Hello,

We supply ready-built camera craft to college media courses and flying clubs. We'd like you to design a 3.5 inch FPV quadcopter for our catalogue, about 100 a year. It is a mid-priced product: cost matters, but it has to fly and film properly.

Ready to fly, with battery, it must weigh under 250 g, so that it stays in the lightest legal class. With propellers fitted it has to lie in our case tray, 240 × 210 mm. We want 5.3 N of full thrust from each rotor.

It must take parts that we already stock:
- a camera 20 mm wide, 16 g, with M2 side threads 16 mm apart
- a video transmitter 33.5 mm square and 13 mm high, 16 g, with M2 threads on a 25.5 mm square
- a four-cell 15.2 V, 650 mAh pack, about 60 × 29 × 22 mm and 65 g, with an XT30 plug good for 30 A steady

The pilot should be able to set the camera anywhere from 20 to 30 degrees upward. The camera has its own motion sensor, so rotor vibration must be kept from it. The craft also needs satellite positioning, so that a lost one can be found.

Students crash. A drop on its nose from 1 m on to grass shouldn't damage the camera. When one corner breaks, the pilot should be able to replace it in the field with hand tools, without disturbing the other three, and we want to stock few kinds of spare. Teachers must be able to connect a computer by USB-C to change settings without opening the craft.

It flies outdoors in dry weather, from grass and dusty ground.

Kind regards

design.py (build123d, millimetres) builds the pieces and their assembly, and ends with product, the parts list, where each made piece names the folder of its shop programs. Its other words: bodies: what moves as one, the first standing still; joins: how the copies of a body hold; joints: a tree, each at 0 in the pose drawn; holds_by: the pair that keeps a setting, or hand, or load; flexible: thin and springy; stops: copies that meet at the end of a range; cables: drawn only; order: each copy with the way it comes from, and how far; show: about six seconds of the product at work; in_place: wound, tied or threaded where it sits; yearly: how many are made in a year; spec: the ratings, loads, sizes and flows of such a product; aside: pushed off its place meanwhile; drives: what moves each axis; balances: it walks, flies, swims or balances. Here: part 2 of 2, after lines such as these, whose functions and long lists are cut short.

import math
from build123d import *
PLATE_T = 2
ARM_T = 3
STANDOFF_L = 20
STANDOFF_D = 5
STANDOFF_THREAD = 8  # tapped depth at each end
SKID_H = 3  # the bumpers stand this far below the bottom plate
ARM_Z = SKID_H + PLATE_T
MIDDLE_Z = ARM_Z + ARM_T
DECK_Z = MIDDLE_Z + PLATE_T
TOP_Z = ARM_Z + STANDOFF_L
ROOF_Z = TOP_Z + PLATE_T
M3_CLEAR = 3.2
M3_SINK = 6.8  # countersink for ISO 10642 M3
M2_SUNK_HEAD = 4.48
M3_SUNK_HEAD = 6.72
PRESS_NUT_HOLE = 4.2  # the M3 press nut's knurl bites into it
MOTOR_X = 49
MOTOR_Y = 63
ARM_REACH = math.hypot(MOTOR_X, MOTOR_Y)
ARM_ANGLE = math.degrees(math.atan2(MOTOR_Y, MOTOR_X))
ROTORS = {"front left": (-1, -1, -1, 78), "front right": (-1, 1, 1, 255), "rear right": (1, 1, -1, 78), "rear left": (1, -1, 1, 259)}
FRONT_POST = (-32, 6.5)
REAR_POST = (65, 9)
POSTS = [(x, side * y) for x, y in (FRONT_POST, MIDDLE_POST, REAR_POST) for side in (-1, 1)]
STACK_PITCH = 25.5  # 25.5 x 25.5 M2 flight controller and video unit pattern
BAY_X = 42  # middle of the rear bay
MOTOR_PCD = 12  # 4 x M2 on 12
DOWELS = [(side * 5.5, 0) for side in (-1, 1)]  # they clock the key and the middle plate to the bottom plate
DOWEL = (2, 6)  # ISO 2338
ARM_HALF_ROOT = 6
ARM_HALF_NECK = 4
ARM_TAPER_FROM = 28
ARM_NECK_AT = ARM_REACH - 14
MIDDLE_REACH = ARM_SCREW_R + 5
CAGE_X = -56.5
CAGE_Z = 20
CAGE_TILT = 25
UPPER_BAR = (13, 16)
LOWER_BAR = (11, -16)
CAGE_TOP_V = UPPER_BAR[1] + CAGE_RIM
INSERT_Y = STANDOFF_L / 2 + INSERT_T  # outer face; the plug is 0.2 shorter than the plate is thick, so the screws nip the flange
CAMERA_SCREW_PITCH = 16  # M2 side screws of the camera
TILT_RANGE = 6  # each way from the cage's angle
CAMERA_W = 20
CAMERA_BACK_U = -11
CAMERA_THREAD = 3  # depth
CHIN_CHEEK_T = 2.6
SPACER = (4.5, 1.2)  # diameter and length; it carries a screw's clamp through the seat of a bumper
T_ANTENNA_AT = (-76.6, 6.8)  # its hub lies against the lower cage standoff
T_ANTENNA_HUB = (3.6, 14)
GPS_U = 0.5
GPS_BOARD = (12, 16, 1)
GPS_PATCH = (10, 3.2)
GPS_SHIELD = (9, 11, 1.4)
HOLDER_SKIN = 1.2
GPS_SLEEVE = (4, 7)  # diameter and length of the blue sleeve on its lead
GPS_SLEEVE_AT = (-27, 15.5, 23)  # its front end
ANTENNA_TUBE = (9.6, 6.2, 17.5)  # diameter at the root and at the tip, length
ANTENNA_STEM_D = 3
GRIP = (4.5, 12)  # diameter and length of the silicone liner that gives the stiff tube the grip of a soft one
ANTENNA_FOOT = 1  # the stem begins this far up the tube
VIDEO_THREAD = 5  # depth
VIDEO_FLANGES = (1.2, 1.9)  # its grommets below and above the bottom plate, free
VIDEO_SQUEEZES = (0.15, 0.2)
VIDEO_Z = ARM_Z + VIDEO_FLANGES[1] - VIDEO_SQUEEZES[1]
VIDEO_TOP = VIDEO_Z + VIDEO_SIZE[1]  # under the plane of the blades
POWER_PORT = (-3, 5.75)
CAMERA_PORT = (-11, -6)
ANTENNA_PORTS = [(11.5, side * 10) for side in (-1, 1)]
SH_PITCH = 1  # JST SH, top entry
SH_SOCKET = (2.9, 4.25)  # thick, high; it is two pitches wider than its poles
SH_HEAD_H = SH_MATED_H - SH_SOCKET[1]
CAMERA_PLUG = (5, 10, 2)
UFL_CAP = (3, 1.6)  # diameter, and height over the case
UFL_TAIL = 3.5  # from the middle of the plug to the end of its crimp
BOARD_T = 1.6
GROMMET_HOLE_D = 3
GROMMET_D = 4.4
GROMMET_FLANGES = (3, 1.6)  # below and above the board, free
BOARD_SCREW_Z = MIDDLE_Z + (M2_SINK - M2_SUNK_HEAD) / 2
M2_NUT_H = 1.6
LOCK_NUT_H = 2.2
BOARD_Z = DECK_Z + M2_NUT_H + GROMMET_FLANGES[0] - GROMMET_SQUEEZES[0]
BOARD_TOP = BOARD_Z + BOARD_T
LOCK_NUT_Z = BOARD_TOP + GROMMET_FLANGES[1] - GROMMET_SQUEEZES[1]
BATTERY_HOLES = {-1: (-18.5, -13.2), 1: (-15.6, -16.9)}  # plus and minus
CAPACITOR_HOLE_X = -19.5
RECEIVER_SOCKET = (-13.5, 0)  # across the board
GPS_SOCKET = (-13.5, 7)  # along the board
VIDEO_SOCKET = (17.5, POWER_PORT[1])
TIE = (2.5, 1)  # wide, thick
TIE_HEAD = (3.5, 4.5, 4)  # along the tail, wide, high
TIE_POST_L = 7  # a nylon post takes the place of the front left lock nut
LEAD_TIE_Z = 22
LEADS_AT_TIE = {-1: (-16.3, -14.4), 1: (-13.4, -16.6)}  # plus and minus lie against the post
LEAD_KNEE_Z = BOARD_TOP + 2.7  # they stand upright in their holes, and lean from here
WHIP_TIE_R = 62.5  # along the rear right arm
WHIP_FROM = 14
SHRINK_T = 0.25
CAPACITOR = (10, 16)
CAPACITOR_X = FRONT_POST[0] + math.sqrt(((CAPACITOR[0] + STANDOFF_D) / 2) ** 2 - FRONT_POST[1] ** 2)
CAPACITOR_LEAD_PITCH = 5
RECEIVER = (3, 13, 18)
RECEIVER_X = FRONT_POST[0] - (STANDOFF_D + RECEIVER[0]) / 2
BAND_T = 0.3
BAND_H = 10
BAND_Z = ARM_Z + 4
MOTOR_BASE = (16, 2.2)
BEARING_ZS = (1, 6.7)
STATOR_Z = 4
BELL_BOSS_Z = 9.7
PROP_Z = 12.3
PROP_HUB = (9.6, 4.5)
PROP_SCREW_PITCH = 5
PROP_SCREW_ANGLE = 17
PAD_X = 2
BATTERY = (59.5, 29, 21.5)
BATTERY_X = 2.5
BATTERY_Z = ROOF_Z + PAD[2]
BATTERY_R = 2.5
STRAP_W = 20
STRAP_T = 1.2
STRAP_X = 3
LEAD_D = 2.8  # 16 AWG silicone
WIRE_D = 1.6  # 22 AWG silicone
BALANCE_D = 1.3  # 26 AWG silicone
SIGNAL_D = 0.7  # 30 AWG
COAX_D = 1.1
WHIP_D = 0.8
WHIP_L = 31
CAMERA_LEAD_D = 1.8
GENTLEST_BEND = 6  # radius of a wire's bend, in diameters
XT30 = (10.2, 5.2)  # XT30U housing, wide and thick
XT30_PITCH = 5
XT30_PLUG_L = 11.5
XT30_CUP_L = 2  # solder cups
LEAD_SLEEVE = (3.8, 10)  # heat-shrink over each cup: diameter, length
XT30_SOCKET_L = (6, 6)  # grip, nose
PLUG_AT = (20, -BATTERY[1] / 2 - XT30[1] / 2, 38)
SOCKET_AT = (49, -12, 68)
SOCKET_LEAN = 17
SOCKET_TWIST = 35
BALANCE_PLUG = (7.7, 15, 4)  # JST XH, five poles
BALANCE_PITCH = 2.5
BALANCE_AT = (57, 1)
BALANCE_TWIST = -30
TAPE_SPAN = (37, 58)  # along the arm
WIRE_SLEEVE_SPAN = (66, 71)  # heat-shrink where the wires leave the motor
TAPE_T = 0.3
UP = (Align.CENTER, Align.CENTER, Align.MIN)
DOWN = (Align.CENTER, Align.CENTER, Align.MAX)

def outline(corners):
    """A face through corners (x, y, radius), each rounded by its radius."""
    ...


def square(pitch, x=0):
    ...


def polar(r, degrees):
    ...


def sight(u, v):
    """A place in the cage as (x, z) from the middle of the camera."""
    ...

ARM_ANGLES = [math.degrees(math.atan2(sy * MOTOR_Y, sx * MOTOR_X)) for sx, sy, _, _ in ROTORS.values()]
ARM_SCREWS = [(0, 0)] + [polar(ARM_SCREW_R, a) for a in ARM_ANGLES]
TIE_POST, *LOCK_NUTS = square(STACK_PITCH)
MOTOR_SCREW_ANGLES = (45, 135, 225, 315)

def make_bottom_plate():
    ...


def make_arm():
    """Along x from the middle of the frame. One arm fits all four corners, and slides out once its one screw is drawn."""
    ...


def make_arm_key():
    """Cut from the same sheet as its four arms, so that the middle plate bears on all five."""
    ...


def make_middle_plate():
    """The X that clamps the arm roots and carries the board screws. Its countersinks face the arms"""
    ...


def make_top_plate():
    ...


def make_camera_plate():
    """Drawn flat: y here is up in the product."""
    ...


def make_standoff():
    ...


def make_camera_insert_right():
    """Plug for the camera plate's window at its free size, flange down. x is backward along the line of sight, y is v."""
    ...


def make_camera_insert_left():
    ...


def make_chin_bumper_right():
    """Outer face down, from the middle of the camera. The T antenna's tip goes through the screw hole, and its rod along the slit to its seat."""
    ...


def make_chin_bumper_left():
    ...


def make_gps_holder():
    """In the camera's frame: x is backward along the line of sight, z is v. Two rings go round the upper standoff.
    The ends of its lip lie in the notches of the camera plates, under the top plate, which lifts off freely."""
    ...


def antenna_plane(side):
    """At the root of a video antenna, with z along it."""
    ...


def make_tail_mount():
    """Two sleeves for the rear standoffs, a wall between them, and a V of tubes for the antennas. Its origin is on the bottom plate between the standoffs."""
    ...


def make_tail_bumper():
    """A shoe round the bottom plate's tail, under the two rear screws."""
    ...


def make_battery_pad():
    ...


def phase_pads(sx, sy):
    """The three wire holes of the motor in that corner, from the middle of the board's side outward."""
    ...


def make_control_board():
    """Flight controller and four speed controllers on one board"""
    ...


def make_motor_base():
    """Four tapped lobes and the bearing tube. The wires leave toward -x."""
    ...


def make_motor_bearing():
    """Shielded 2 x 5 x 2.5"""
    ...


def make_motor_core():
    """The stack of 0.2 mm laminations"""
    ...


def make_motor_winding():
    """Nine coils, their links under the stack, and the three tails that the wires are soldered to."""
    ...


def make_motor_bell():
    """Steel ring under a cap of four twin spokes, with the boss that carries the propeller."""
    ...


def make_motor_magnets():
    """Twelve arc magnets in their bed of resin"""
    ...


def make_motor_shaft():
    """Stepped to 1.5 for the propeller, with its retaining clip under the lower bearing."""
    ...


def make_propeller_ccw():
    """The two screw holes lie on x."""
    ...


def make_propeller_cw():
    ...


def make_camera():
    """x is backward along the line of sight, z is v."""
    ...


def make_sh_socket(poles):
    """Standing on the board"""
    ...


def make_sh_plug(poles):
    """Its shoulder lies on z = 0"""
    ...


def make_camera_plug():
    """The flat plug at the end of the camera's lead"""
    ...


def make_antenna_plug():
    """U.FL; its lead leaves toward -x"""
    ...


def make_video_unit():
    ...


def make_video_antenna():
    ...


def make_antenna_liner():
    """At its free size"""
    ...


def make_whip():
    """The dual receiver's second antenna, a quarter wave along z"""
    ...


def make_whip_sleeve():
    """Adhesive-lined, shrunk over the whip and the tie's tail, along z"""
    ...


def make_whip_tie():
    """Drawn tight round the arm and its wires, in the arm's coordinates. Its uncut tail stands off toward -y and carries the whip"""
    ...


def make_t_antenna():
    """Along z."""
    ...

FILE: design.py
def make_gps():
    """Ceramic patch on top of the board, the chip's shield below."""
    with BuildPart() as gps:
        Box(*GPS_BOARD, align=DOWN)
        with Locations((0, 0, -GPS_BOARD[2])):
            Box(*GPS_SHIELD, align=DOWN)
        with BuildSketch():
            RectangleRounded(GPS_PATCH[0], GPS_PATCH[0], 0.8)
        extrude(amount=GPS_PATCH[1] - 0.1)
        Box(GPS_PATCH[0] - 2, GPS_PATCH[0] - 2, GPS_PATCH[1], align=UP)
        Cylinder(0.9, GPS_PATCH[1] + 0.3, align=UP)
    return gps.part


def sleeved(size, r):
    with BuildPart() as unit:
        Box(*size, align=UP)
        fillet(unit.edges(), r)
    return unit.part


def make_receiver():
    return sleeved(RECEIVER, 0.8)


def make_gps_sleeve():
    """Along z."""
    with BuildPart() as sleeve:
        Cylinder(GPS_SLEEVE[0] / 2, GPS_SLEEVE[1], align=UP)
        Hole(GPS_SLEEVE[0] / 2 - SHRINK_T)
    return sleeve.part


def make_battery():
    return sleeved(BATTERY, BATTERY_R)


def make_capacitor():
    """Leads up"""
    with BuildPart() as capacitor:
        Cylinder(CAPACITOR[0] / 2, CAPACITOR[1], align=UP)
        fillet(capacitor.edges().filter_by(GeomType.CIRCLE), 0.6)
        with Locations(*[(0, side * CAPACITOR_LEAD_PITCH / 2, CAPACITOR[1]) for side in (-1, 1)]):
            Cylinder(0.4, 1.5, align=UP)
    return capacitor.part


def make_shrink_band():
    """Shrunk round the front standoffs, the capacitor and the receiver"""
    with BuildPart() as band:
        with BuildSketch() as bundle:
            with Locations(*[(FRONT_POST[0], side * FRONT_POST[1]) for side in (-1, 1)]):
                Circle(STANDOFF_D / 2)
            with Locations((CAPACITOR_X, 0)):
                Circle(CAPACITOR[0] / 2)
            with Locations((RECEIVER_X, 0)):
                RectangleRounded(*RECEIVER[:2], 0.8)
            inside = make_hull()
            offset(amount=BAND_T)
            add(inside, mode=Mode.SUBTRACT)
        extrude(amount=BAND_H)
    return band.part


def make_tie_post():
    """Nylon, tapped M2 right through"""
    with BuildPart() as post:
        with BuildSketch():
            RegularPolygon(4 / 2, 6, major_radius=False)
            Circle(2 / 2, mode=Mode.SUBTRACT)
        extrude(amount=TIE_POST_L)
    return post.part


def make_lead_tie():
    """Drawn tight round the post and both battery leads, so that a pull on the plug goes into the frame"""
    with BuildPart() as tie:
        with BuildSketch() as bundle:
            RegularPolygon(4 / 2, 6, major_radius=False)
            for pole, at in LEADS_AT_TIE.items():
                lean = (Vector(at) - Vector(BATTERY_HOLES[pole])) * (TIE[0] / 2 / (LEAD_TIE_Z - LEAD_KNEE_Z))
                with Locations(*[Vector(at) - Vector(TIE_POST) + lean * side for side in (-1, 1)]):
                    Circle(LEAD_D / 2 + 0.2)
            inside = make_hull()
            offset(amount=TIE[1])
            add(inside, mode=Mode.SUBTRACT)
        extrude(amount=TIE[0] / 2, both=True)
        with Locations((2 + TIE[1] / 2, 0, 0)):
            Box(*TIE_HEAD, align=(Align.MIN, Align.CENTER, Align.CENTER))
    return tie.part


def strap_loop(grow):
    """Round the top plate, the battery and the two leads at its left side, as (y, z)."""
    y, top = BATTERY[1] / 2 + grow, BATTERY_Z + BATTERY[2] + grow
    lead_y, reach = PLUG_AT[1] - LEAD_SLEEVE[0] / 2 - grow, (XT30_PITCH + LEAD_SLEEVE[0]) / 2 + 1
    return [(y, TOP_Z - grow, 0.5 + grow), (y, top, BATTERY_R + grow), (-y - 0.3, top, BATTERY_R + grow), (lead_y, PLUG_AT[2] + reach, 3 + grow),
            (lead_y, PLUG_AT[2] - reach - 2, 3 + grow), (-y, TOP_Z - grow, 0.5 + grow)]


def make_strap():
    """Its free end doubles back through the buckle and lies on the loop, across the top and down the right side."""
    y, top = BATTERY[1] / 2 + STRAP_T, BATTERY_Z + BATTERY[2] + STRAP_T
    with BuildPart() as strap:
        with BuildSketch(Plane.YZ):
            add(outline(strap_loop(STRAP_T)))
            add(outline([(-y + 2, top - 0.5, 0), (-y + 6, top + STRAP_T, 8), (y + 2 * STRAP_T, top + STRAP_T, 7), (y + 2 * STRAP_T, BATTERY_Z + 4, 1), (y - 0.5, BATTERY_Z + 4, 0), (0, BATTERY_Z + 4, 0)]))
            add(outline(strap_loop(0)), mode=Mode.SUBTRACT)
        extrude(amount=STRAP_W / 2, both=True)
        with BuildSketch(Plane.XZ.offset(-y + 0.2)):  # the buckle
            with Locations((0, BATTERY_Z + 3)):
                RectangleRounded(STRAP_W + 4, 7, 2)
                Rectangle(STRAP_W - 1, 3, mode=Mode.SUBTRACT)
        extrude(amount=-2)
    return strap.part


def xt30_section(less):
    """The housing's section, keyed by two cut corners."""
    w, t = XT30[0] / 2 - less, XT30[1] / 2 - less
    return outline([(-w, -t, 0.4), (w - 1.2, -t, 0.4), (w, -t + 1.2, 0.4), (w, t - 1.2, 0.4), (w - 1.2, t, 0.4), (-w, t, 0.4)])


XT30_POLES = [(side * XT30_PITCH / 2, 0) for side in (-1, 1)]


def make_xt30_plug():
    """The craft's half: a shroud with two pins. Its solder cups point to -z."""
    with BuildPart() as plug:
        extrude(xt30_section(0), XT30_PLUG_L)
        with BuildSketch(Plane.XY.offset(XT30_PLUG_L)):
            add(xt30_section(0.6))
        extrude(amount=-XT30_SOCKET_L[1], mode=Mode.SUBTRACT)
        with Locations(*[(x, y, -XT30_CUP_L) for x, y in XT30_POLES]):
            Cylinder(1, XT30_PLUG_L + XT30_CUP_L - 1, align=UP)
    return plug.part


def make_xt30_socket():
    """The battery's half. Its solder cups point to -z."""
    with BuildPart() as socket:
        extrude(xt30_section(0), XT30_SOCKET_L[0])
        extrude(xt30_section(0.7), sum(XT30_SOCKET_L))
        with Locations(*XT30_POLES):
            Cylinder(1, XT30_CUP_L, align=DOWN)
        with Locations(*[(x, y, sum(XT30_SOCKET_L)) for x, y in XT30_POLES]):
            Hole(1, XT30_SOCKET_L[1])
    return socket.part


def make_lead_sleeve():
    """Shrunk over a solder cup and the end of its lead."""
    with BuildPart() as sleeve:
        Cylinder(LEAD_SLEEVE[0] / 2, LEAD_SLEEVE[1], align=DOWN)
        chamfer(sleeve.edges().filter_by(GeomType.CIRCLE).sort_by(Axis.Z)[0], 0.3)
        Hole(2 / 2)
        with Locations((0, 0, -XT30_CUP_L)):
            Cylinder(LEAD_D / 2, LEAD_SLEEVE[1], align=DOWN, mode=Mode.SUBTRACT)
    return sleeve.part


def make_balance_plug():
    long, wide, high = BALANCE_PLUG
    with BuildPart() as plug:
        Box(long, wide - 1.6, high - 0.6, align=UP)
        with Locations((-long / 2, 0)):
            Box(1, wide, high, align=(Align.MIN, Align.CENTER, Align.MIN))
        with Locations(*[(0.5, side * 1.5 * BALANCE_PITCH) for side in (-1, 1)]):
            Box(long - 2, 0.8, high, align=UP)
        with Locations(*[(long / 2, k * BALANCE_PITCH, 1.5) for k in range(-2, 3)]):
            Box(6, 1, 1, mode=Mode.SUBTRACT)
    return plug.part


def arm_wrap(x, grow):
    """Section round the arm and its three wires at x along it, as (y, z)."""
    half = ARM_HALF_ROOT + (ARM_HALF_NECK - ARM_HALF_ROOT) * (x - ARM_TAPER_FROM) / (ARM_NECK_AT - ARM_TAPER_FROM) + grow
    corners = [(0, -grow, 0), (half, -grow, 0.05 + grow), (half, ARM_T + grow / 3, 0.3 + grow), (1.6 * WIRE_D + grow / 2, ARM_T + WIRE_D + grow, 0.8 + grow)]
    return outline(corners + [(-y, z, r) for y, z, r in reversed(corners[1:])])


def make_arm_tape():
    """Wound round the arm and its three wires; in the arm's coordinates."""
    with BuildPart() as tape:
        loft([Plane.YZ.offset(x) * arm_wrap(x, TAPE_T) for x in TAPE_SPAN])
        loft([Plane.YZ.offset(x) * arm_wrap(x, 0) for x in TAPE_SPAN], mode=Mode.SUBTRACT)
    return tape.part


def make_wire_sleeve():
    """Shrunk over a motor's three wires, along x."""
    with BuildPart() as sleeve:
        with BuildSketch(Plane.YZ):
            SlotOverall(3 * WIRE_D + 2 * SHRINK_T, WIRE_D + 2 * SHRINK_T)
            SlotOverall(3 * WIRE_D, WIRE_D, mode=Mode.SUBTRACT)
        extrude(amount=WIRE_SLEEVE_SPAN[1] - WIRE_SLEEVE_SPAN[0])
    return sleeve.part


# ================================================================ Standard parts
def make_screw(d, long, head_d, head_h, key, head):
    """A screw with a "cap", "button" or "sunk" head."""
    r, tip = d / 2, 0.12 * d
    top = 0 if head == "sunk" else head_h
    crown = {"cap": [(r, 0, 0), (head_d / 2, 0, 0), (head_d / 2, head_h, 0.2)],
             "button": [(r, 0, 0), (head_d / 2, 0, 0), (head_d / 2, 0.3 * head_h, 0.3), (0.3 * head_d, head_h, 0.3 * d)],
             "sunk": [(r, -head_h, 0), (head_d / 2, 0, 0)]}[head]
    with BuildPart() as screw:
        with BuildSketch(Plane.XZ):
            add(outline([(0, -long, 0), (r - tip, -long, 0), (r, tip - long, 0), *crown, (0, top, 0)]))
        revolve(axis=Axis.Z)
        with BuildSketch(Plane.XY.offset(top)):
            RegularPolygon(key / 2, 6, major_radius=False)
        extrude(amount=-0.6 * head_h, mode=Mode.SUBTRACT)
    return screw.part


def make_nut():
    """ISO 4032 M2"""
    with BuildPart() as nut:
        with BuildSketch():
            RegularPolygon(4 / 2, 6, major_radius=False)
            Circle(2 / 2, mode=Mode.SUBTRACT)
        extrude(amount=M2_NUT_H)
    return nut.part


def make_lock_nut():
    """ISO 10511 M2, with its nylon ring"""
    with BuildPart() as nut:
        add(make_nut())
        Cylinder(3.6 / 2, LOCK_NUT_H, align=UP)
        Hole(2 / 2)
    return nut.part


def make_press_nut():
    with BuildPart() as nut:
        Cylinder(6.3 / 2, 1.5, align=UP)
        Cylinder(PRESS_NUT_HOLE / 2, 0.9, align=DOWN)
        Hole(3 / 2)
    return nut.part


def make_grommet(groove, flanges):
    """At its free size, for a plate as thick as its groove."""
    with BuildPart() as grommet:
        Cylinder(GROMMET_HOLE_D / 2, groove, align=UP)
        Cylinder(GROMMET_D / 2, flanges[0], align=DOWN)
        with Locations((0, 0, groove)):
            Cylinder(GROMMET_D / 2, flanges[1], align=UP)
        Hole(2.05 / 2)
    return grommet.part


def make_dowel():
    with BuildPart() as dowel:
        Cylinder(DOWEL[0] / 2, DOWEL[1], align=UP)
        chamfer(dowel.edges().filter_by(GeomType.CIRCLE), 0.2)
    return dowel.part


def make_spacer():
    with BuildPart() as spacer:
        Cylinder(SPACER[0] / 2, SPACER[1], align=UP)
        Hole(M3_CLEAR / 2)
    return spacer.part


# ================================================================ Places
ARMS = [Rot(0, 0, a) for a in ARM_ANGLES]
MOTORS = [arm * Pos(ARM_REACH, 0, MIDDLE_Z) for arm in ARMS]
BELLS = [Pos(sx * MOTOR_X, sy * MOTOR_Y, MIDDLE_Z) * Rot(0, 0, blade + spin * PROP_SCREW_ANGLE) for sx, sy, spin, blade in ROTORS.values()]
SPINS = [spin for _, _, spin, _ in ROTORS.values()]
CAGE = Pos(CAGE_X, 0, CAGE_Z)
CAMERA = CAGE * Rot(0, CAGE_TILT, 0)
SIDEWAYS = Rot(90, 0, 0)  # stands a flat piece up, its z toward -y
UPSIDE_DOWN = Rot(180, 0, 0)
CAGE_Y = STANDOFF_L / 2 + PLATE_T  # outer face of a camera plate
GPS_PLACE = CAMERA * Pos(-GPS_U, 0, CAGE_TOP_V - HOLDER_SKIN)
PLUG_PLACE = Pos(*PLUG_AT) * Rot(0, 90, 0)
WHIP_SEAT = ARMS[2] * Pos(WHIP_TIE_R, -WHIP_FROM, ARM_Z) * SIDEWAYS
WHIP_PLACE = WHIP_SEAT * Pos(0, WHIP_D / 2, 0)
SIGNAL_SOCKETS = [Pos(*RECEIVER_SOCKET, BOARD_TOP), Pos(*GPS_SOCKET, BOARD_TOP) * Rot(0, 0, 90)]
SIGNAL_PLUGS = [place * Pos(0, 0, SH_SOCKET[1]) for place in SIGNAL_SOCKETS]
VIDEO_FACE = Pos(BAY_X, 0, VIDEO_TOP)
VIDEO_PLUGS = [Pos(*VIDEO_SOCKET, BOARD_TOP + SH_SOCKET[1]), VIDEO_FACE * Pos(*POWER_PORT)]
BALANCE_PLACE = Pos(*BALANCE_AT, ROOF_Z) * Rot(0, 0, BALANCE_TWIST)
SOCKET_PLACE = Pos(*SOCKET_AT) * Rot(0, SOCKET_LEAN, 0) * Rot(0, 0, SOCKET_TWIST)


def across(u, v, y):
    """The place of a screw that goes into the cage at (u, v), its head at y."""
    return CAMERA * Pos(-u, y, v) * Rot(-math.copysign(90, y), 0, 0)


if __name__ == "__main__":
    arm, standoff, camera_plate = make_arm(), make_standoff(), make_camera_plate()
    tape, wire_sleeve, dowel, spacer = make_arm_tape(), make_wire_sleeve(), make_dowel(), make_spacer()
    signal_socket, signal_plug, video_plug, antenna_plug = make_sh_socket(4), make_sh_plug(4), make_sh_plug(6), make_antenna_plug()
    base, bearing, core, winding = make_motor_base(), make_motor_bearing(), make_motor_core(), make_motor_winding()
    bell, magnets, shaft = make_motor_bell(), make_motor_magnets(), make_motor_shaft()
    propeller_cw, propeller_ccw, antenna, liner = make_propeller_cw(), make_propeller_ccw(), make_video_antenna(), make_antenna_liner()
    nut, lock_nut, press_nut, sleeve = make_nut(), make_lock_nut(), make_press_nut(), make_lead_sleeve()
    grommet, video_grommet = make_grommet(BOARD_T, GROMMET_FLANGES), make_grommet(PLATE_T, VIDEO_FLANGES)
    frame_screw, arm_screw = make_screw(3, 8, 5.7, 1.65, 2, "button"), make_screw(3, 10, 5.7, 1.65, 2, "button")
    top_screw = make_screw(3, 6, M3_SUNK_HEAD, 1.86, 2, "sunk")
    board_screw, post_screw = (make_screw(2, long, M2_SUNK_HEAD, 1.24, 1.3, "sunk") for long in (12, 16))
    short_screw, video_screw = make_screw(2, 5, 3.8, 2, 1.5, "cap"), make_screw(2, 8, 4, 1.6, 1.5, "button")
    propeller_screw = make_screw(2, 7, 3.5, 1.3, 1.3, "button")
    assembly = Compound(children=[
        Pos(0, 0, SKID_H) * make_bottom_plate(),  # Bottom plate-1
        *[place * Pos(0, 0, ARM_Z) * arm for place in ARMS],  # Arm
        Pos(0, 0, ARM_Z) * make_arm_key(),  # Arm key-1
        *[Pos(x, y, ARM_Z + (ARM_T - DOWEL[1]) / 2) * dowel for x, y in DOWELS],  # Dowel
        Pos(0, 0, MIDDLE_Z) * make_middle_plate(),  # Middle plate-1
        Pos(0, 0, TOP_Z) * make_top_plate(),  # Top plate-1
        *[CAGE * Pos(0, y, 0) * SIDEWAYS * camera_plate for y in (PLATE_T - CAGE_Y, CAGE_Y)],  # Camera plate
        *[Pos(x, y, ARM_Z) * standoff for x, y in POSTS],  # Standoff
        *[across(*bar, STANDOFF_L / 2) * UPSIDE_DOWN * standoff for bar in (LOWER_BAR, UPPER_BAR)],  # Cage standoff
        *[Pos(x, y, DECK_Z) * press_nut for x, y in ARM_SCREWS],  # Press nut
        *[Pos(x, y, SKID_H) * UPSIDE_DOWN * arm_screw for x, y in ARM_SCREWS],  # Arm screw
        *[Pos(x, y, SKID_H - SPACER[1] * (x == REAR_POST[0])) * UPSIDE_DOWN * frame_screw for x, y in POSTS],  # Frame screw
        *[across(*LOWER_BAR, side * (CAGE_Y + SPACER[1])) * frame_screw for side in (-1, 1)],  # Frame screw
        *[across(*UPPER_BAR, side * CAGE_Y) * frame_screw for side in (-1, 1)],  # Frame screw
        *[Pos(x, y, ROOF_Z - (M3_SINK - M3_SUNK_HEAD) / 2) * top_screw for x, y in POSTS],  # Top screw
        *[Pos(x, y, SKID_H) * UPSIDE_DOWN * spacer for x, y in POSTS[-2:]],  # Spacer
        *[across(*LOWER_BAR, side * CAGE_Y) * spacer for side in (-1, 1)],  # Spacer
        CAMERA * Pos(0, -INSERT_Y, 0) * Rot(0, 0, 180) * SIDEWAYS * make_camera_insert_left(),  # Camera insert left-1
        CAMERA * Pos(0, INSERT_Y, 0) * SIDEWAYS * make_camera_insert_right(),  # Camera insert right-1
        CAMERA * make_camera(),  # Camera-1
        *[across(0, v * CAMERA_SCREW_PITCH / 2, side * INSERT_Y) * short_screw for side in (-1, 1) for v in (-1, 1)],  # Camera screw
        CAGE * Pos(0, -CAGE_Y - CHIN_CHEEK_T, 0) * SIDEWAYS * make_chin_bumper_left(),  # Chin bumper left-1
        CAGE * Pos(0, CAGE_Y + CHIN_CHEEK_T, 0) * SIDEWAYS * make_chin_bumper_right(),  # Chin bumper right-1
        Pos(T_ANTENNA_AT[0], 0, T_ANTENNA_AT[1]) * SIDEWAYS * make_t_antenna(),  # Receiver antenna-1
        WHIP_PLACE * make_whip(),  # Whip antenna-1
        WHIP_SEAT * make_whip_sleeve(),  # Whip sleeve-1
        ARMS[2] * Pos(0, 0, ARM_Z) * make_whip_tie(),  # Whip tie-1
        CAMERA * make_gps_holder(),  # GPS holder-1
        GPS_PLACE * make_gps(),  # GPS receiver-1
        Pos(*GPS_SLEEVE_AT) * Rot(0, 90, 0) * make_gps_sleeve(),  # GPS sleeve-1
        Pos(REAR_POST[0], 0, ARM_Z) * make_tail_mount(),  # Tail mount-1
        Pos(0, 0, 0) * make_tail_bumper(),  # Tail bumper-1
        *[antenna_plane(side).location * antenna for side in (-1, 1)],  # Video antenna
        *[antenna_plane(side).offset(ANTENNA_TUBE[2]).location * liner for side in (-1, 1)],  # Antenna liner
        *[Pos(x, y, SKID_H) * video_grommet for x, y in square(STACK_PITCH, BAY_X)],  # Video grommet
        Pos(BAY_X, 0, VIDEO_Z) * make_video_unit(),  # Video unit-1
        *[Pos(x, y, SKID_H - VIDEO_FLANGES[0] + VIDEO_SQUEEZES[0]) * UPSIDE_DOWN * video_screw for x, y in square(STACK_PITCH, BAY_X)],  # Video screw
        VIDEO_FACE * Pos(*CAMERA_PORT) * make_camera_plug(),  # Camera plug-1
        *[VIDEO_FACE * Pos(*port) * antenna_plug for port in ANTENNA_PORTS],  # Antenna plug
        Pos(0, 0, BOARD_Z) * make_control_board(),  # Control board-1
        *[place * signal_socket for place in SIGNAL_SOCKETS],  # Signal socket
        *[place * signal_plug for place in SIGNAL_PLUGS],  # Signal plug
        Pos(*VIDEO_SOCKET, BOARD_TOP) * make_sh_socket(6),  # Video socket-1
        *[place * video_plug for place in VIDEO_PLUGS],  # Video plug
        *[Pos(x, y, BOARD_Z) * grommet for x, y in square(STACK_PITCH)],  # Grommet
        *[Pos(x, y, BOARD_SCREW_Z) * UPSIDE_DOWN * board_screw for x, y in LOCK_NUTS],  # Board screw
        Pos(*TIE_POST, BOARD_SCREW_Z) * UPSIDE_DOWN * post_screw,  # Post screw-1
        *[Pos(x, y, DECK_Z) * nut for x, y in square(STACK_PITCH)],  # Board nut
        *[Pos(x, y, LOCK_NUT_Z) * lock_nut for x, y in LOCK_NUTS],  # Lock nut
        Pos(*TIE_POST, LOCK_NUT_Z) * make_tie_post(),  # Tie post-1
        Pos(*TIE_POST, LEAD_TIE_Z) * make_lead_tie(),  # Lead tie-1
        Pos(CAPACITOR_X, 0, ARM_Z) * make_capacitor(),  # Capacitor-1
        Pos(RECEIVER_X, 0, ARM_Z) * make_receiver(),  # Receiver-1
        Pos(0, 0, BAND_Z) * make_shrink_band(),  # Shrink band-1
        *[place * base for place in MOTORS],  # Motor base
        *[place * core for place in MOTORS],  # Motor stator
        *[place * winding for place in MOTORS],  # Motor winding
        *[place * Pos(0, 0, z) * bearing for place in MOTORS for z in BEARING_ZS],  # Motor bearing
        *[place * bell for place in BELLS],  # Motor bell
        *[place * magnets for place in BELLS],  # Motor magnets
        *[place * shaft for place in BELLS],  # Motor shaft
        *[place * Pos(*polar(MOTOR_PCD / 2, a), -ARM_T) * UPSIDE_DOWN * short_screw for place in MOTORS for a in MOTOR_SCREW_ANGLES],  # Motor screw
        *[place * Pos(0, 0, PROP_Z) * propeller_cw for place, spin in zip(BELLS, SPINS) if spin < 0],  # Propeller CW
        *[place * Pos(0, 0, PROP_Z) * propeller_ccw for place, spin in zip(BELLS, SPINS) if spin > 0],  # Propeller CCW
        *[place * Pos(side * PROP_SCREW_PITCH / 2, 0, PROP_Z + PROP_HUB[1]) * propeller_screw for place in BELLS for side in (-1, 1)],  # Propeller screw
        *[place * Pos(0, 0, ARM_Z) * tape for place in ARMS],  # Arm tape
        *[place * Pos(WIRE_SLEEVE_SPAN[0], 0, MIDDLE_Z + WIRE_D / 2 + SHRINK_T) * wire_sleeve for place in ARMS],  # Wire sleeve
        Pos(PAD_X, 0, ROOF_Z) * make_battery_pad(),  # Battery pad-1
        Pos(BATTERY_X, 0, BATTERY_Z) * make_battery(),  # Battery-1
        Pos(STRAP_X, 0, 0) * make_strap(),  # Strap-1
        PLUG_PLACE * make_xt30_plug(),  # XT30 plug-1
        SOCKET_PLACE * make_xt30_socket(),  # Battery socket-1
        *[place * Pos(*XT30_POLES[0]) * sleeve for place in (PLUG_PLACE, SOCKET_PLACE)],  # Plus sleeve
        *[place * Pos(*XT30_POLES[1]) * sleeve for place in (PLUG_PLACE, SOCKET_PLACE)],  # Minus sleeve
        BALANCE_PLACE * make_balance_plug(),  # Balance plug-1
    ])


# ================================================================ Wiring
WIRE_COLOURS = {"red": "#d8202a", "black": "#1a1a1a", "white": "#eeeeee", "yellow": "#e8c828", "grey": "#888888", "brown": "#6b4226"}
SIGNAL_COLOURS = ("black", "red", "white", "yellow")
SIGNAL_Z = TOP_Z - 0.7  # signal wires turn down into their plugs from this height


def spot(place, x=0.0, y=0.0, z=0.0):
    return tuple((place * Pos(x, y, z)).position)


def cable(d, colour, *points, first="frame"):
    """A cable from corner to corner; each corner is bent as gently as its legs allow."""
    p = [Vector(*q) for q in points]
    ways = [(b - a).normalized() for a, b in zip(p, p[1:])]
    turns = [0, *[math.tan(math.radians(a.get_angle(b)) / 2) for a, b in zip(ways, ways[1:])], 0]
    radii = [min(GENTLEST_BEND * d, (b - a).length / (turns[k] + turns[k + 1] + 1e-9)) for k, (a, b) in enumerate(zip(p, p[1:]))]
    stations = [(p[0], ways[0])]
    for k in range(1, len(p) - 1):
        reach = turns[k] * min(radii[k - 1], radii[k])
        stations += [(p[k] - ways[k - 1] * reach, ways[k - 1]), (p[k] + ways[k] * reach, ways[k])]
    stations.append((p[-1], ways[-1]))
    stations = [s for k, s in enumerate(stations) if k == 0 or (s[0] - stations[k - 1][0]).length > 0.2]
    short = lambda v: [round(c, 2) for c in v]
    return {"d": d, "finish": WIRE_COLOURS[colour] + " plastic", "through": [["frame" if k else first, short(q), short(w)] for k, (q, w) in enumerate(stations)]}


def ribbon(colours, *corners):
    """Signal wires side by side. A corner is the place of their middle, and the step from one wire to the next."""
    return [cable(SIGNAL_D, colour, *[Vector(at) + Vector(step) * (k - (len(colours) - 1) / 2) for at, step in corners]) for k, colour in enumerate(colours)]


def over_plug(plug):
    """The corner above an SH plug, and the plug's mouth."""
    return (plug.position.X, plug.position.Y, SIGNAL_Z), spot(plug, z=SH_HEAD_H)

def motor_wires(sx, sy):
    """From the winding's tails along the arm under the tape, then up in an arch, clear of the middle plate, and down into the board's holes."""
    wires = []
    for k, (x, y) in enumerate(phase_pads(1, 1)):
        lane = lambda r, z, spread=1: Vector(spot(Rot(0, 0, ARM_ANGLE), r, (1 - k) * WIRE_D * spread, z))
        lying, arch = MIDDLE_Z + WIRE_D / 2, BOARD_TOP + 6 - 0.5 * k
        foot = lane(TAPE_SPAN[0] - 3.3, lying, 1.2)
        crest = foot + (Vector(x, y, lying) - foot).normalized() * (6.4 - 0.7 * k) + Vector(0, 0, arch - lying)
        points = [lane(ARM_REACH - 6.2, lying + SHRINK_T), lane(WIRE_SLEEVE_SPAN[0], lying + SHRINK_T), lane(WHIP_TIE_R + 1.5, lying), lane(TAPE_SPAN[0] + 0.4, lying),
                  foot, crest, (x, y, arch), (x, y, BOARD_TOP)]
        wires.append(cable(WIRE_D, "red" if sx < 0 else "black", *[(sx * a, sy * b, c) for a, b, c in points]))
    return wires


def battery_lead(colour, pole):
    """From the XT30 forward under the strap, down outside the top plate, through the tie and into its hole. pole: -1 is plus, the upper lead."""
    y, z, hole = PLUG_AT[1], PLUG_AT[2] - pole * XT30_PITCH / 2, BATTERY_HOLES[pole]
    way = [(0, y, z), (-12, y - 0.6, z)] if pole < 0 else [(-4.5, y, z)]
    return cable(LEAD_D, colour, (PLUG_AT[0] - XT30_CUP_L, y, z), *way, (*LEADS_AT_TIE[pole], LEAD_TIE_Z), (*hole, LEAD_KNEE_Z), (*hole, BOARD_TOP))


def pack_lead(colour, pole):
    end = lambda z: spot(SOCKET_PLACE, pole * XT30_PITCH / 2, 0, z)
    back = BATTERY_X + BATTERY[0] / 2
    return cable(LEAD_D, colour, (back, SOCKET_AT[1] + 3 + 1.5 * pole, BATTERY_Z + 5 - pole), end(-25.5 - pole), end(-XT30_CUP_L))


def balance_wire(k):
    """k counts from the middle of the five."""
    y, z = 8 + 1.4 * k, BATTERY_Z + 15
    entry = [spot(BALANCE_PLACE, -BALANCE_PLUG[0] / 2 - back, k * BALANCE_PITCH, BALANCE_PLUG[2] / 2) for back in (4, 0)]
    return cable(BALANCE_D, "red" if k > -2 else "black", (BATTERY_X + BATTERY[0] / 2, y, z), (40 + 0.5 * k, y + 0.1 * k, z), *entry)


def capacitor_lead(colour, pole):
    """Sleeved, into its own hole at the board's front"""
    y, z = pole * CAPACITOR_LEAD_PITCH / 2, ARM_Z + CAPACITOR[1] + 1
    return cable(1, colour, (CAPACITOR_X, y, z), (CAPACITOR_HOLE_X, y, z), (CAPACITOR_HOLE_X, y, BOARD_TOP))


def video_wires():
    """From plug to plug, sagging on to the video unit"""
    (up, start), (down, end) = [over_plug(plug) for plug in VIDEO_PLUGS]
    way = [start, up, (up[0] + 4.5, *up[1:]), ((up[0] + down[0]) / 2, up[1], VIDEO_TOP), (down[0] - 4.5, *down[1:]), down, end]
    return ribbon(("red", "black", "white", "grey", "brown", "yellow"), *[(at, (0, SH_PITCH, 0)) for at in way])


def camera_lead():
    """Out through the right camera plate's waist, then over the board to the video unit's top"""
    x, y, z = spot(VIDEO_FACE * Pos(*CAMERA_PORT), -CAMERA_PLUG[0] / 2, 0, CAMERA_PLUG[2] / 2)
    way = [(-39, 6, 11), (-34.5, 15, 11), (-27, 15.5, 13), (-20.5, 10.5, z + 0.7), (-7, 10.5, z + 0.7), (6, y, z + 0.7), (x - 4, y, z)]
    return cable(CAMERA_LEAD_D, "black", spot(CAMERA, -CAMERA_BACK_U, 2, 0), *way, (x, y, z), first="camera")


def video_antenna_lead(side, port):
    """Out of the tube's foot, forward through the tail mount's pocket, and round in a loop that lets the mount lift off"""
    foot = [spot(antenna_plane(side).location, z=z) for z in (ANTENNA_FOOT, -3.5)]
    x, y, z = spot(VIDEO_FACE * Pos(*port), -UFL_TAIL, 0, UFL_CAP[1] / 2)
    return cable(COAX_D, "black", *foot, (REAR_POST[0] - 3.5, side * 1.5, z), (x - 5, side * 1.5, z), (x - 5, y, z), (x, y, z))


def t_antenna_lead():
    """Under the lower cage standoff, then snaking along the bottom plate under the camera"""
    way = [(x, y, ARM_Z + 0.6) for x, y in ((-71, 0), (-63, 0), (-58, -8), (-51, 7), (-45, -4))]
    return cable(COAX_D, "black", (T_ANTENNA_AT[0] + T_ANTENNA_HUB[0] / 2, 0, T_ANTENNA_AT[1] - 0.8), *way, (RECEIVER_X - RECEIVER[0] / 2, -4, ARM_Z + 2))


def whip_lead():
    """Round the right front standoff, under the board, along the rear right arm under its tape, and out on to the tie's tail"""
    low, deck = ARM_Z + 3.5, DECK_Z + WHIP_D / 2 + 0.2
    lane = lambda r, y, z: spot(ARMS[2], r, -y, z)
    beside, lying = 1.5 * WIRE_D + WHIP_D / 2, MIDDLE_Z + WHIP_D / 2
    return cable(WHIP_D, "grey", (RECEIVER_X, RECEIVER[1] / 2, low - 0.2), (RECEIVER_X, 11, low + 0.3), (-27, 11, low + 0.5), (-18, 6.5, deck), lane(14, 5.3, deck), lane(MIDDLE_REACH + 0.5, 4.7, deck),
                 lane(TAPE_SPAN[0] - 2, beside, lying), lane(TAPE_SPAN[1] + 1, beside, lying), lane(WHIP_TIE_R - 1.5, 8, lying), spot(WHIP_PLACE, z=-2), spot(WHIP_PLACE))


def receiver_wires():
    """Between the front standoffs, over the capacitor and down into their plug"""
    x, z, (over, mouth) = RECEIVER_X + RECEIVER[0] / 2, ARM_Z + RECEIVER[2] - 1, over_plug(SIGNAL_PLUGS[0])
    way = [(x, 0, z), (x + 3, 0, z), (x + 7, 0, SIGNAL_Z), (-22, 0, z), (over[0] - 4, 0, SIGNAL_Z), over, mouth]
    return ribbon(SIGNAL_COLOURS, *[(at, (0, SH_PITCH, 0)) for at in way])


def gps_wires():
    """Down behind the camera, out through the right camera plate's waist, through the blue sleeve, and in under the top plate to their plug."""
    (x, y, z), (over, mouth) = GPS_SLEEVE_AT, over_plug(SIGNAL_PLUGS[1])
    across, along, beside = (0, 0.8, 0), (SH_PITCH, 0, 0), CAGE_Y + 2
    down = [spot(GPS_PLACE, 5, 0, -GPS_BOARD[2]), spot(GPS_PLACE, 5, 0, -5), (-43, 0, 27), (-43, 0, 21.5)]
    out = [((-40, 1, 14.2), (-0.8, 0.5, 0.3)), ((-39.5, beside, 14.2), (-0.8, 0.8, 0)), *[(at, across) for at in ((x - 6, beside, 14.2), (x - 2, y, z), (x + GPS_SLEEVE[1] + 1, y, z))]]
    return ribbon(SIGNAL_COLOURS, *[(at, across) for at in down], *out, ((over[0], y, SIGNAL_Z), (0.8, 0.8, 0)), (over, along), (mouth, along))


# Rails. VBAT: 4S pack, 15.2 V (17.4 full), 78 A, through the XT30, two 16 AWG leads and a 0.5 milliohm shunt: 3.5 A in a hover, 24 A with all four
#   rotors at their rated torque (8.3 A each at 70 % duty). The processor reads the shunt: it lets the 59 A of all four peaks pass for one second, which warms
#   the plug by a few degrees, and then holds the throttle to the plug's steady 30 A. The 470 uF capacitor and an 18 V suppressor take the surges of braking.
#   +9V: 0.1 A, regulated, for the four gate drivers; each gate has 10 ohms in series.
#   +5V: 1 A, from the board's step-down or from USB, each through a diode of its own, for both receivers and the 3.3 V regulator.
#   +3V3: 0.5 A, for the processors, the gyro and the current amplifier.
# Each motor: its own three half bridges on the board, three 22 AWG wires, 15 A peak. Position comes from the back voltage: no encoder; the bridges brake it.
# Video unit: VBAT 0.7 A and USART1 by a six-wire lead; the camera is fed through its coaxial lead; two U.FL leads go to the antennas.
# Radio receiver (USART2) and satellite receiver (UART4): four wires each (ground, 5 V, RX, TX) and a JST SH plug. The T antenna and the whip have U.FL leads.
# USB: its two data lines pass an ESD array at the socket before they reach the processor.
# Stop: the radio's arming switch and the failsafe cut all four drives; pulling the XT30 isolates the pack.
# The plus lead still needs a fuse, which isn't in this model, and such packs have no protection board: the processor watches voltage, current, charge and the bridges' heat, and the pack is charged apart, through its balance plug.
cables = [
    *[wire for sx, sy, _, _ in ROTORS.values() for wire in motor_wires(sx, sy)],
    *[lead(colour, pole) for lead in (battery_lead, pack_lead, capacitor_lead) for colour, pole in (("red", -1), ("black", 1))],
    *[balance_wire(k) for k in range(-2, 3)],
    *video_wires(), camera_lead(), *[video_antenna_lead(side, port) for side, port in zip((-1, 1), ANTENNA_PORTS)],
    t_antenna_lead(), whip_lead(), *receiver_wires(), *gps_wires(),
]

RED, CARBON = "#d81e2c plastic", "#2b2b2e plastic"
BLUE, BLACK = "#1f8fc8", WIRE_COLOURS["black"]
MOTOR = "brushless outrunner motor 1505 4000 KV 4S 17 A"
PACK = "LiHV battery pack 4S 15.2 V 650 mAh 120C with XT30 and balance lead"


def tapped(d, pitch, *spans, male=False):
    return [{"male": male, "d": d, "pitch": pitch, "from": list(a), "to": list(b)} for a, b in spans]


def copies(name, *numbers):
    return [f"{name}-{n}" for n in numbers]


def carbon(folder):
    return {"folder": folder, "material": "phenolic laminate", "finish": CARBON}


def anodised(colour):
    ends = ((0, 0, 0), (0, 0, STANDOFF_THREAD)), ((0, 0, STANDOFF_L), (0, 0, STANDOFF_L - STANDOFF_THREAD))
    return {"folder": "standoff", "material": "aluminium 6061-T6", "finish": colour + " anodised aluminium", "threads": tapped(3, 0.5, *ends)}


def printed(folder):
    return {"folder": folder, "material": "PETG", "finish": RED}


def soft(folder):
    return {"folder": folder, "material": "TPU", "finish": RED}


def shrunk(size, long, colour, grams, kind=""):
    return {"bought": f"{kind}heat-shrink tube {size} mm, {long} long", "material": "PVC", "finish": colour + " plastic", "flexible": True, "grams": grams}


def connector(name, grams):
    return {"bought": name, "material": "PA6", "finish": "#efe6cf plastic", "grams": grams}


def rotor_parts(n):
    return [f"Motor {part}-{n}" for part in ("bell", "magnets", "shaft")]


def put(names, way=None, travel=30):
    return {"put": names, "from": list(way), "travel": travel} if way else {"put": names}


ABOVE, BELOW, LEFT, RIGHT = (0, 0, 1), (0, 0, -1), (0, -1, 0), (0, 1, 0)
TAPES = copies("Arm tape", 1, 2, 3, 4)
SOCKETS = [*copies("Signal socket", 1, 2), "Video socket-1"]
PLUGS = [*copies("Signal plug", 1, 2), *copies("Video plug", 1, 2), "Camera plug-1", *copies("Antenna plug", 1, 2)]
PLUG_ASIDE = {name: [0, -10, 0] for name in ("XT30 plug-1", "Plus sleeve-1", "Minus sleeve-1")}
PROPELLERS = ["Propeller CW-1", "Propeller CCW-1", "Propeller CW-2", "Propeller CCW-2"]
CHIN_SLIT = [T_ANTENNA_AT[0] - CAGE_X - sight(*LOWER_BAR)[0], 0, T_ANTENNA_AT[1] - CAGE_Z - sight(*LOWER_BAR)[1]]

product = {
    "name": "3.5 inch FPV quadcopter",
    "yearly": 100,
    "balances": True,
    "pieces": {
        "Bottom plate": carbon("bottom_plate"), "Arm": carbon("arm"), "Arm key": carbon("arm_key"), "Middle plate": carbon("middle_plate"),
        "Top plate": carbon("top_plate"), "Camera plate": carbon("camera_plate"),
        "Standoff": anodised("#28282a"), "Cage standoff": anodised("#d02430"),
        "Camera insert left": soft("camera_insert_left"), "Camera insert right": soft("camera_insert_right"),
        "Chin bumper left": printed("chin_bumper_left"), "Chin bumper right": printed("chin_bumper_right"),
        "GPS holder": printed("gps_holder"), "Tail mount": printed("tail_mount"), "Tail bumper": printed("tail_bumper"),
        "Battery pad": {"folder": "battery_pad", "material": "foam", "finish": "#3a3a3c rubber"},
        "Control board": {"folder": "control_board", "material": "FR4", "finish": "#15171c plastic"},
        "Motor base": {"bought": MOTOR, "material": "aluminium 7075-T6", "finish": "#1c1c1e paint", "grams": 1.0,
                       "threads": tapped(2, 0.4, *[((*polar(MOTOR_PCD / 2, a), 0), (*polar(MOTOR_PCD / 2, a), MOTOR_BASE[1])) for a in MOTOR_SCREW_ANGLES])},
        "Motor stator": {"bought": MOTOR, "material": "electrical steel M270-35A", "finish": "#4d6b4a paint", "grams": 2.8},
        "Motor winding": {"bought": MOTOR, "material": "copper", "finish": "copper", "grams": 2.5},
        "Motor bearing": {"bought": MOTOR, "material": "bearing steel 100Cr6", "finish": "steel", "grams": 0.2},
        "Motor bell": {"bought": MOTOR, "material": "aluminium 7075-T6", "finish": "#242226 paint", "grams": 3.2,
                       "threads": tapped(2, 0.4, *[((s * PROP_SCREW_PITCH / 2, 0, PROP_Z), (s * PROP_SCREW_PITCH / 2, 0, BELL_BOSS_Z)) for s in (-1, 1)])},
        "Motor magnets": {"bought": MOTOR, "material": "steel", "finish": "nickel", "grams": 1.7},
        "Motor shaft": {"bought": MOTOR, "material": "stainless steel 420", "finish": "steel", "grams": 0.4},
        "Propeller CW": {"bought": "propeller 3.5 x 2.5 x 3 T-mount, clockwise", "material": "PC", "finish": "#77746f plastic", "grams": 1.6},
        "Propeller CCW": {"bought": "propeller 3.5 x 2.5 x 3 T-mount, anticlockwise", "material": "PC", "finish": "#77746f plastic", "grams": 1.6},
        "Camera": {"bought": "FPV camera 1/1.3 inch 155 degrees, 20 mm wide", "material": "aluminium 6061-T6", "finish": "#17181a plastic", "grams": 16,
                   "threads": tapped(2, 0.4, *[((0, s * CAMERA_W / 2, v * CAMERA_SCREW_PITCH / 2), (0, s * (CAMERA_W / 2 - CAMERA_THREAD), v * CAMERA_SCREW_PITCH / 2)) for s in (-1, 1) for v in (-1, 1)])},
        "Video unit": {"bought": "digital video transmitter 5.8 GHz 7.4 to 26.4 V 10 W", "material": "aluminium 6061-T6", "finish": "#303034 paint", "grams": 16,
                       "threads": tapped(2, 0.4, *[((x, y, 0), (x, y, VIDEO_THREAD)) for x, y in square(STACK_PITCH)])},
        "Video antenna": {"bought": "video antenna 5.8 GHz 45 mm U.FL", "material": "ABS", "finish": "#262626 plastic", "grams": 2},
        "Receiver": {"bought": "radio receiver 2.4 GHz dual, 5 V 0.1 A, sleeved", "material": "FR4", "finish": "#202020 plastic", "grams": 1.2},
        "Receiver antenna": {"bought": "T antenna 2.4 GHz U.FL", "material": "PVC", "finish": "#1e1e1e plastic", "grams": 0.8},
        "Whip antenna": {"bought": "quarter-wave whip antenna 2.4 GHz U.FL", "material": "copper", "finish": "#888888 plastic"},
        "Antenna liner": {"bought": f"silicone tube {ANTENNA_STEM_D} x {GRIP[0]}, {GRIP[1]} long", "material": "silicone", "finish": "#d81e2c rubber"},
        "GPS receiver": {"bought": "satellite receiver 12 x 16 with ceramic patch, 5 V 0.05 A", "material": "FR4", "finish": "#9a8270 plastic", "grams": 2.2},
        "Capacitor": {"bought": "electrolytic capacitor 470 uF 35 V low ESR 10 x 16", "material": "aluminium 1050-H14", "finish": "#1b2a44 plastic", "grams": 2},
        "Shrink band": shrunk(20, BAND_H, BLUE, 0.2), "GPS sleeve": shrunk(4.8, GPS_SLEEVE[1], BLUE, 0.03), "Whip sleeve": shrunk(4.8, WHIP_L, BLACK, 0.1, "adhesive-lined "),
        "Wire sleeve": shrunk(4.8, WIRE_SLEEVE_SPAN[1] - WIRE_SLEEVE_SPAN[0], BLACK, 0.02),
        "Plus sleeve": shrunk(4.8, LEAD_SLEEVE[1], WIRE_COLOURS["red"], 0.05), "Minus sleeve": shrunk(4.8, LEAD_SLEEVE[1], BLACK, 0.05),
        "Signal socket": connector("JST SH socket BM04B-SRSS-TB 1 A", 0.08), "Signal plug": connector("JST SH plug SHR-04V-S 1 A", 0.03),
        "Video socket": connector("JST SH socket BM06B-SRSS-TB 1 A", 0.1), "Video plug": connector("JST SH plug SHR-06V-S 1 A", 0.04),
        "Camera plug": {"bought": "micro-coaxial plug, flat, 30 poles", "material": "stainless steel 304", "finish": "stainless steel", "grams": 0.1},
        "Antenna plug": {"bought": "U.FL plug", "material": "phosphor bronze", "finish": "brass", "grams": 0.03},
        **{name: {"bought": "cable tie 2.5 x 100", "material": "PA6", "finish": BLACK + " plastic", "flexible": True, "grams": 0.2} for name in ("Lead tie", "Whip tie")},
        "Tie post": {"bought": f"nylon hexagon standoff M2 x {TIE_POST_L}", "material": "PA6", "finish": BLACK + " plastic", "grams": 0.1, "threads": tapped(2, 0.4, ((0, 0, 0), (0, 0, TIE_POST_L)))},
        "Battery": {"bought": PACK, "material": "PVC", "finish": "#e8b63c plastic", "grams": 64},
        "Battery socket": {"bought": PACK, "material": "PA6", "finish": "#f5a623 plastic", "grams": 1},
        "Balance plug": {"bought": PACK, "material": "PA6", "finish": "#f0e6dc plastic", "grams": 0.4},
        "XT30 plug": {"bought": "XT30U plug 30 A", "material": "PA6", "finish": "#f5a623 plastic", "grams": 0.9},
        "Strap": {"bought": "hook-and-loop battery strap 20 x 200 with buckle", "material": "fabric", "finish": "#262426 fabric", "grams": 3},
        "Arm tape": {"bought": f"adhesive cloth harness tape, wrap of {TAPE_SPAN[1] - TAPE_SPAN[0]} mm", "material": "fabric", "finish": "#222222 fabric", "grams": 0.15},
        **{name: {"bought": f"silicone grommet M2 for a 3 mm hole in a {groove} mm plate", "material": "silicone", "finish": "#d81e2c rubber", "grams": 0.06}
           for name, groove in (("Grommet", BOARD_T), ("Video grommet", PLATE_T))},
        "Spacer": {"bought": f"unthreaded spacer {M3_CLEAR} x {SPACER[0]} x {SPACER[1]}", "material": "aluminium 6061-T6", "finish": "aluminium", "grams": 0.03},
        "Dowel": {"bought": "ISO2338 2x6"},
        "Press nut": {"bought": "CLINCH M3"}, "Board nut": {"bought": "ISO4032 M2"}, "Lock nut": {"bought": "ISO10511 M2"},
        **{name: {"bought": size, "material": "titanium grade 2", "finish": "stainless steel"} for name, size in (
            ("Arm screw", "ISO7380 M3x10"), ("Frame screw", "ISO7380 M3x8"), ("Top screw", "ISO10642 M3x6"), ("Motor screw", "ISO4762 M2x5"), ("Video screw", "ISO7045 M2x8"),
            ("Board screw", "ISO10642 M2x12"), ("Post screw", "ISO10642 M2x16"), ("Camera screw", "ISO4762 M2x5"))},
        "Propeller screw": {"bought": "button head socket screw M2x7 with nylon locking patch", "material": "steel", "finish": "steel", "threads": tapped(2, 0.4, ((0, 0, 0), (0, 0, -7)), male=True)},
    },
    "bodies": {
        "frame": ["Bottom plate-1"],
        "camera": ["Camera-1", *copies("Camera screw", 1, 2, 3, 4)],
        **{f"{name} rotor": [*rotor_parts(n), PROPELLERS[n - 1], *copies("Propeller screw", 2 * n - 1, 2 * n)] for n, name in enumerate(ROTORS, 1)},
    },
    # Arm, frame, top, motor, video and camera screws and the lower board nuts are set in medium thread locker; it isn't listed as a join
    "joins": [
        *[[f"Press nut-{n}", "Middle plate-1", "press"] for n in range(1, 6)],
        *[[tape, f"Arm-{n}", "glue"] for n, tape in enumerate(TAPES, 1)],
        ["Battery pad-1", "Top plate-1", "glue"],
        *[[f"Dowel-{n}", "Arm key-1", "press"] for n in (1, 2)],
        ["Camera insert left-1", "Camera plate-1", "press"], ["Camera insert right-1", "Camera plate-2", "press"],
        *[["Tail mount-1", post, "press"] for post in copies("Standoff", 5, 6)],
        *[[socket, "Control board-1", "solder"] for socket in SOCKETS],
        *[[plug, socket, "press"] for plug, socket in zip(PLUGS, SOCKETS + 4 * ["Video unit-1"])],
        ["Lead tie-1", "Tie post-1", "tie"], ["Whip tie-1", "Arm-3", "tie"],
        ["Strap-1", "Battery-1", "tie"], ["Strap-1", "Top plate-1", "tie"],  # drawn tight through its buckle and held by hook and loop
        *[["Shrink band-1", held, "tie"] for held in ("Capacitor-1", "Receiver-1", "Standoff-1", "Standoff-2")],  # shrunk on by heat
        *[[f"{pole} sleeve-{n}", half, "press"] for pole in ("Plus", "Minus") for n, half in enumerate(("XT30 plug-1", "Battery socket-1"), 1)],  # shrunk on by heat
        ["GPS receiver-1", "GPS holder-1", "glue"],  # a frame of double-sided tape on the pocket's seat
        *[[f"Antenna liner-{n}", held, "press"] for n in (1, 2) for held in ("Tail mount-1", f"Video antenna-{n}")],
        *[["Whip sleeve-1", held, "glue"] for held in ("Whip antenna-1", "Whip tie-1")],
    ],
    "joints": [
        *[{"name": name, "type": "hinge", "on": "frame", "moves": f"{name} rotor", "at": [sx * MOTOR_X, sy * MOTOR_Y, MIDDLE_Z + STATOR_Z], "axis": [0, 0, spin]}
          for name, (sx, sy, spin, _) in ROTORS.items()],
        # The slots end the range, just before the lens would meet a cage standoff; all four screws clamp it.
        {"name": "camera tilt", "type": "hinge", "on": "frame", "moves": "camera", "at": spot(CAMERA, z=CAMERA_SCREW_PITCH / 2), "axis": [0, 1, 0],
         "range": [-TILT_RANGE, TILT_RANGE], "holds_by": ["Camera screw-1", "Camera insert left-1"]},
    ],
    "stops": [{"joint": "camera tilt", "at": end * TILT_RANGE, "between": ["Camera screw-1", "Camera insert left-1"]} for end in (-1, 1)],
    # 2.4 mN m an ampere: 8.3 A rated, 14.6 A peak; a hover asks 5 mN m. About 45,000 rpm at most under load.
    "drives": [{"joint": name, "by": [f"Motor stator-{n}", f"Motor magnets-{n}"], "rated": 0.02, "peak": 0.035, "speed": 45000 * 6} for n, name in enumerate(ROTORS, 1)],
    "cables": cables,
    "order": [
        put(["Bottom plate-1"]),
        # Key and arms are laid on the bottom plate, and the middle plate drops over the dowels, before any screw goes in.
        {"group": "key", "steps": [put(["Arm key-1"]), put(copies("Dowel", 1, 2), ABOVE)]}, put(["@key"], ABOVE), put(copies("Arm", 1, 2, 3, 4), ABOVE),
        {"group": "board", "steps": [put(["Control board-1"]), put(SOCKETS, ABOVE), put(copies("Grommet", 1, 2, 3, 4), ABOVE)]},
        # The lower nuts lock the board screws to the middle plate, so the board can later be changed from above.
        {"group": "middle", "steps": [put(["Middle plate-1"]), put(copies("Press nut", 1, 2, 3, 4, 5), ABOVE), put([*copies("Board screw", 1, 2, 3), "Post screw-1"], BELOW),
                                      put(copies("Board nut", 1, 2, 3, 4), ABOVE), put(["@board"], ABOVE), put([*copies("Lock nut", 1, 2, 3), "Tie post-1"], ABOVE)]},
        put(["@middle"], ABOVE), put(copies("Arm screw", 1, 2, 3, 4, 5), BELOW),
        put(copies("Video grommet", 1, 2, 3, 4), ABOVE),
        {"group": "shoe", "steps": [put(["Tail bumper-1"]), put(copies("Spacer", 1, 2), BELOW)]}, put(["@shoe"], BELOW),
        put(copies("Standoff", 1, 2, 3, 4, 5, 6), ABOVE), put(copies("Frame screw", 1, 2, 3, 4, 5, 6), BELOW),
        *[put([*copies("Motor base", n), *copies("Motor stator", n), *copies("Motor winding", n), *copies("Motor bearing", 2 * n - 1, 2 * n), *rotor_parts(n)], ABOVE) for n in range(1, 5)],
        put(copies("Motor screw", *range(1, 17)), BELOW), {"put": copies("Wire sleeve", 1, 2, 3, 4), "in_place": "threaded"},
        put(["Capacitor-1", "Receiver-1"], ABOVE), put(["Shrink band-1"], ABOVE),
        {"put": ["Whip tie-1"], "in_place": "tied"}, put(["Whip antenna-1"], ABOVE), put(["Whip sleeve-1"], tuple(Plane(WHIP_SEAT).z_dir), 35), {"put": TAPES, "in_place": "wound"},
        put(["Video unit-1"], ABOVE), put(copies("Video screw", 1, 2, 3, 4), BELOW),
        # Motor, capacitor and battery leads are soldered from above while the frame is open.
        {"group": "plug", "steps": [put(["XT30 plug-1"]), put(["Plus sleeve-1", "Minus sleeve-1"], (-1, 0, 0))]}, put(["@plug"], LEFT), {"put": ["Lead tie-1"], "in_place": "tied"},
        # Each liner is stretched over its antenna's plug on to the lead, and the plug is fed down the tube, before liner and stem are pushed home.
        {"group": "tail", "steps": [put(["Tail mount-1"]), *[put([f"{part}-{n}"], tuple(antenna_plane(side).z_dir))
                                                              for n, side in ((1, -1), (2, 1)) for part in ("Antenna liner", "Video antenna")]]},
        put(["@tail"], ABOVE),
        {"group": "chin", "steps": [put(["Receiver antenna-1"]), *[{"put": [f"Chin bumper {name}-1"], "path": [CHIN_SLIT, [0, side * 30, 0]]} for name, side in (("left", -1), ("right", 1))]]},
        {"group": "navigation", "steps": [put(["GPS holder-1"]), put(["GPS receiver-1"], (sight(0, -1)[0], 0, sight(0, -1)[1])), put(["Cage standoff-2"], LEFT)]},
        {"group": "cage", "steps": [
            put(["Camera-1"]), put(["Cage standoff-1"], BELOW), put(["Camera plate-1"], LEFT), put(["Camera plate-2"], RIGHT),
            put(["Camera insert left-1"], LEFT), put(["Camera insert right-1"], RIGHT), put(copies("Camera screw", 1, 2), LEFT), put(copies("Camera screw", 3, 4), RIGHT),
            put(["@chin"], (-0.8, 0, -0.6)), put(["Spacer-3"], LEFT), put(["Spacer-4"], RIGHT), put(["@navigation"], ABOVE),
            put(copies("Frame screw", 7, 9), LEFT), put(copies("Frame screw", 8, 10), RIGHT)]},
        put(["@cage"], ABOVE, 50), put(["GPS sleeve-1"], RIGHT), put(PLUGS, ABOVE),
        # Nothing is fixed or wired to the top plate. The XT30 swings aside on its leads while the plate is screwed on.
        {**put(["Top plate-1"], ABOVE, 50), "aside": PLUG_ASIDE}, {**put(copies("Top screw", 1, 2, 3, 4, 5, 6), ABOVE), "aside": PLUG_ASIDE},
        put(PROPELLERS, ABOVE), put(copies("Propeller screw", *range(1, 9)), ABOVE),
        {"group": "pack", "steps": [put(["Battery-1", "Battery socket-1", "Balance plug-1"]), put(["Plus sleeve-2", "Minus sleeve-2"], tuple(-Plane(SOCKET_PLACE).z_dir), 8)]},
        put(["Battery pad-1"], ABOVE), put(["@pack"], ABOVE, 60),
        {"put": ["Strap-1"], "in_place": "wound"},
    ],
    "show": [
        {"move": {"camera tilt": -TILT_RANGE}, "seconds": 0.6}, {"move": {"camera tilt": TILT_RANGE}, "seconds": 0.9},
        {"move": {name: 360 for name in ROTORS}, "seconds": 1.5}, {"move": {name: 2520 for name in ROTORS}, "seconds": 3, "steady": True},
    ],
    # Each load is one rotor's full thrust.
    "spec": {"grams": 248.74, "volts": 15.2, "loads": [{"on": f"Motor base-{n}", "newtons": 5.3, "way": [0, 0, 1], "at": spot(place)} for n, place in enumerate(MOTORS, 1)]},
}
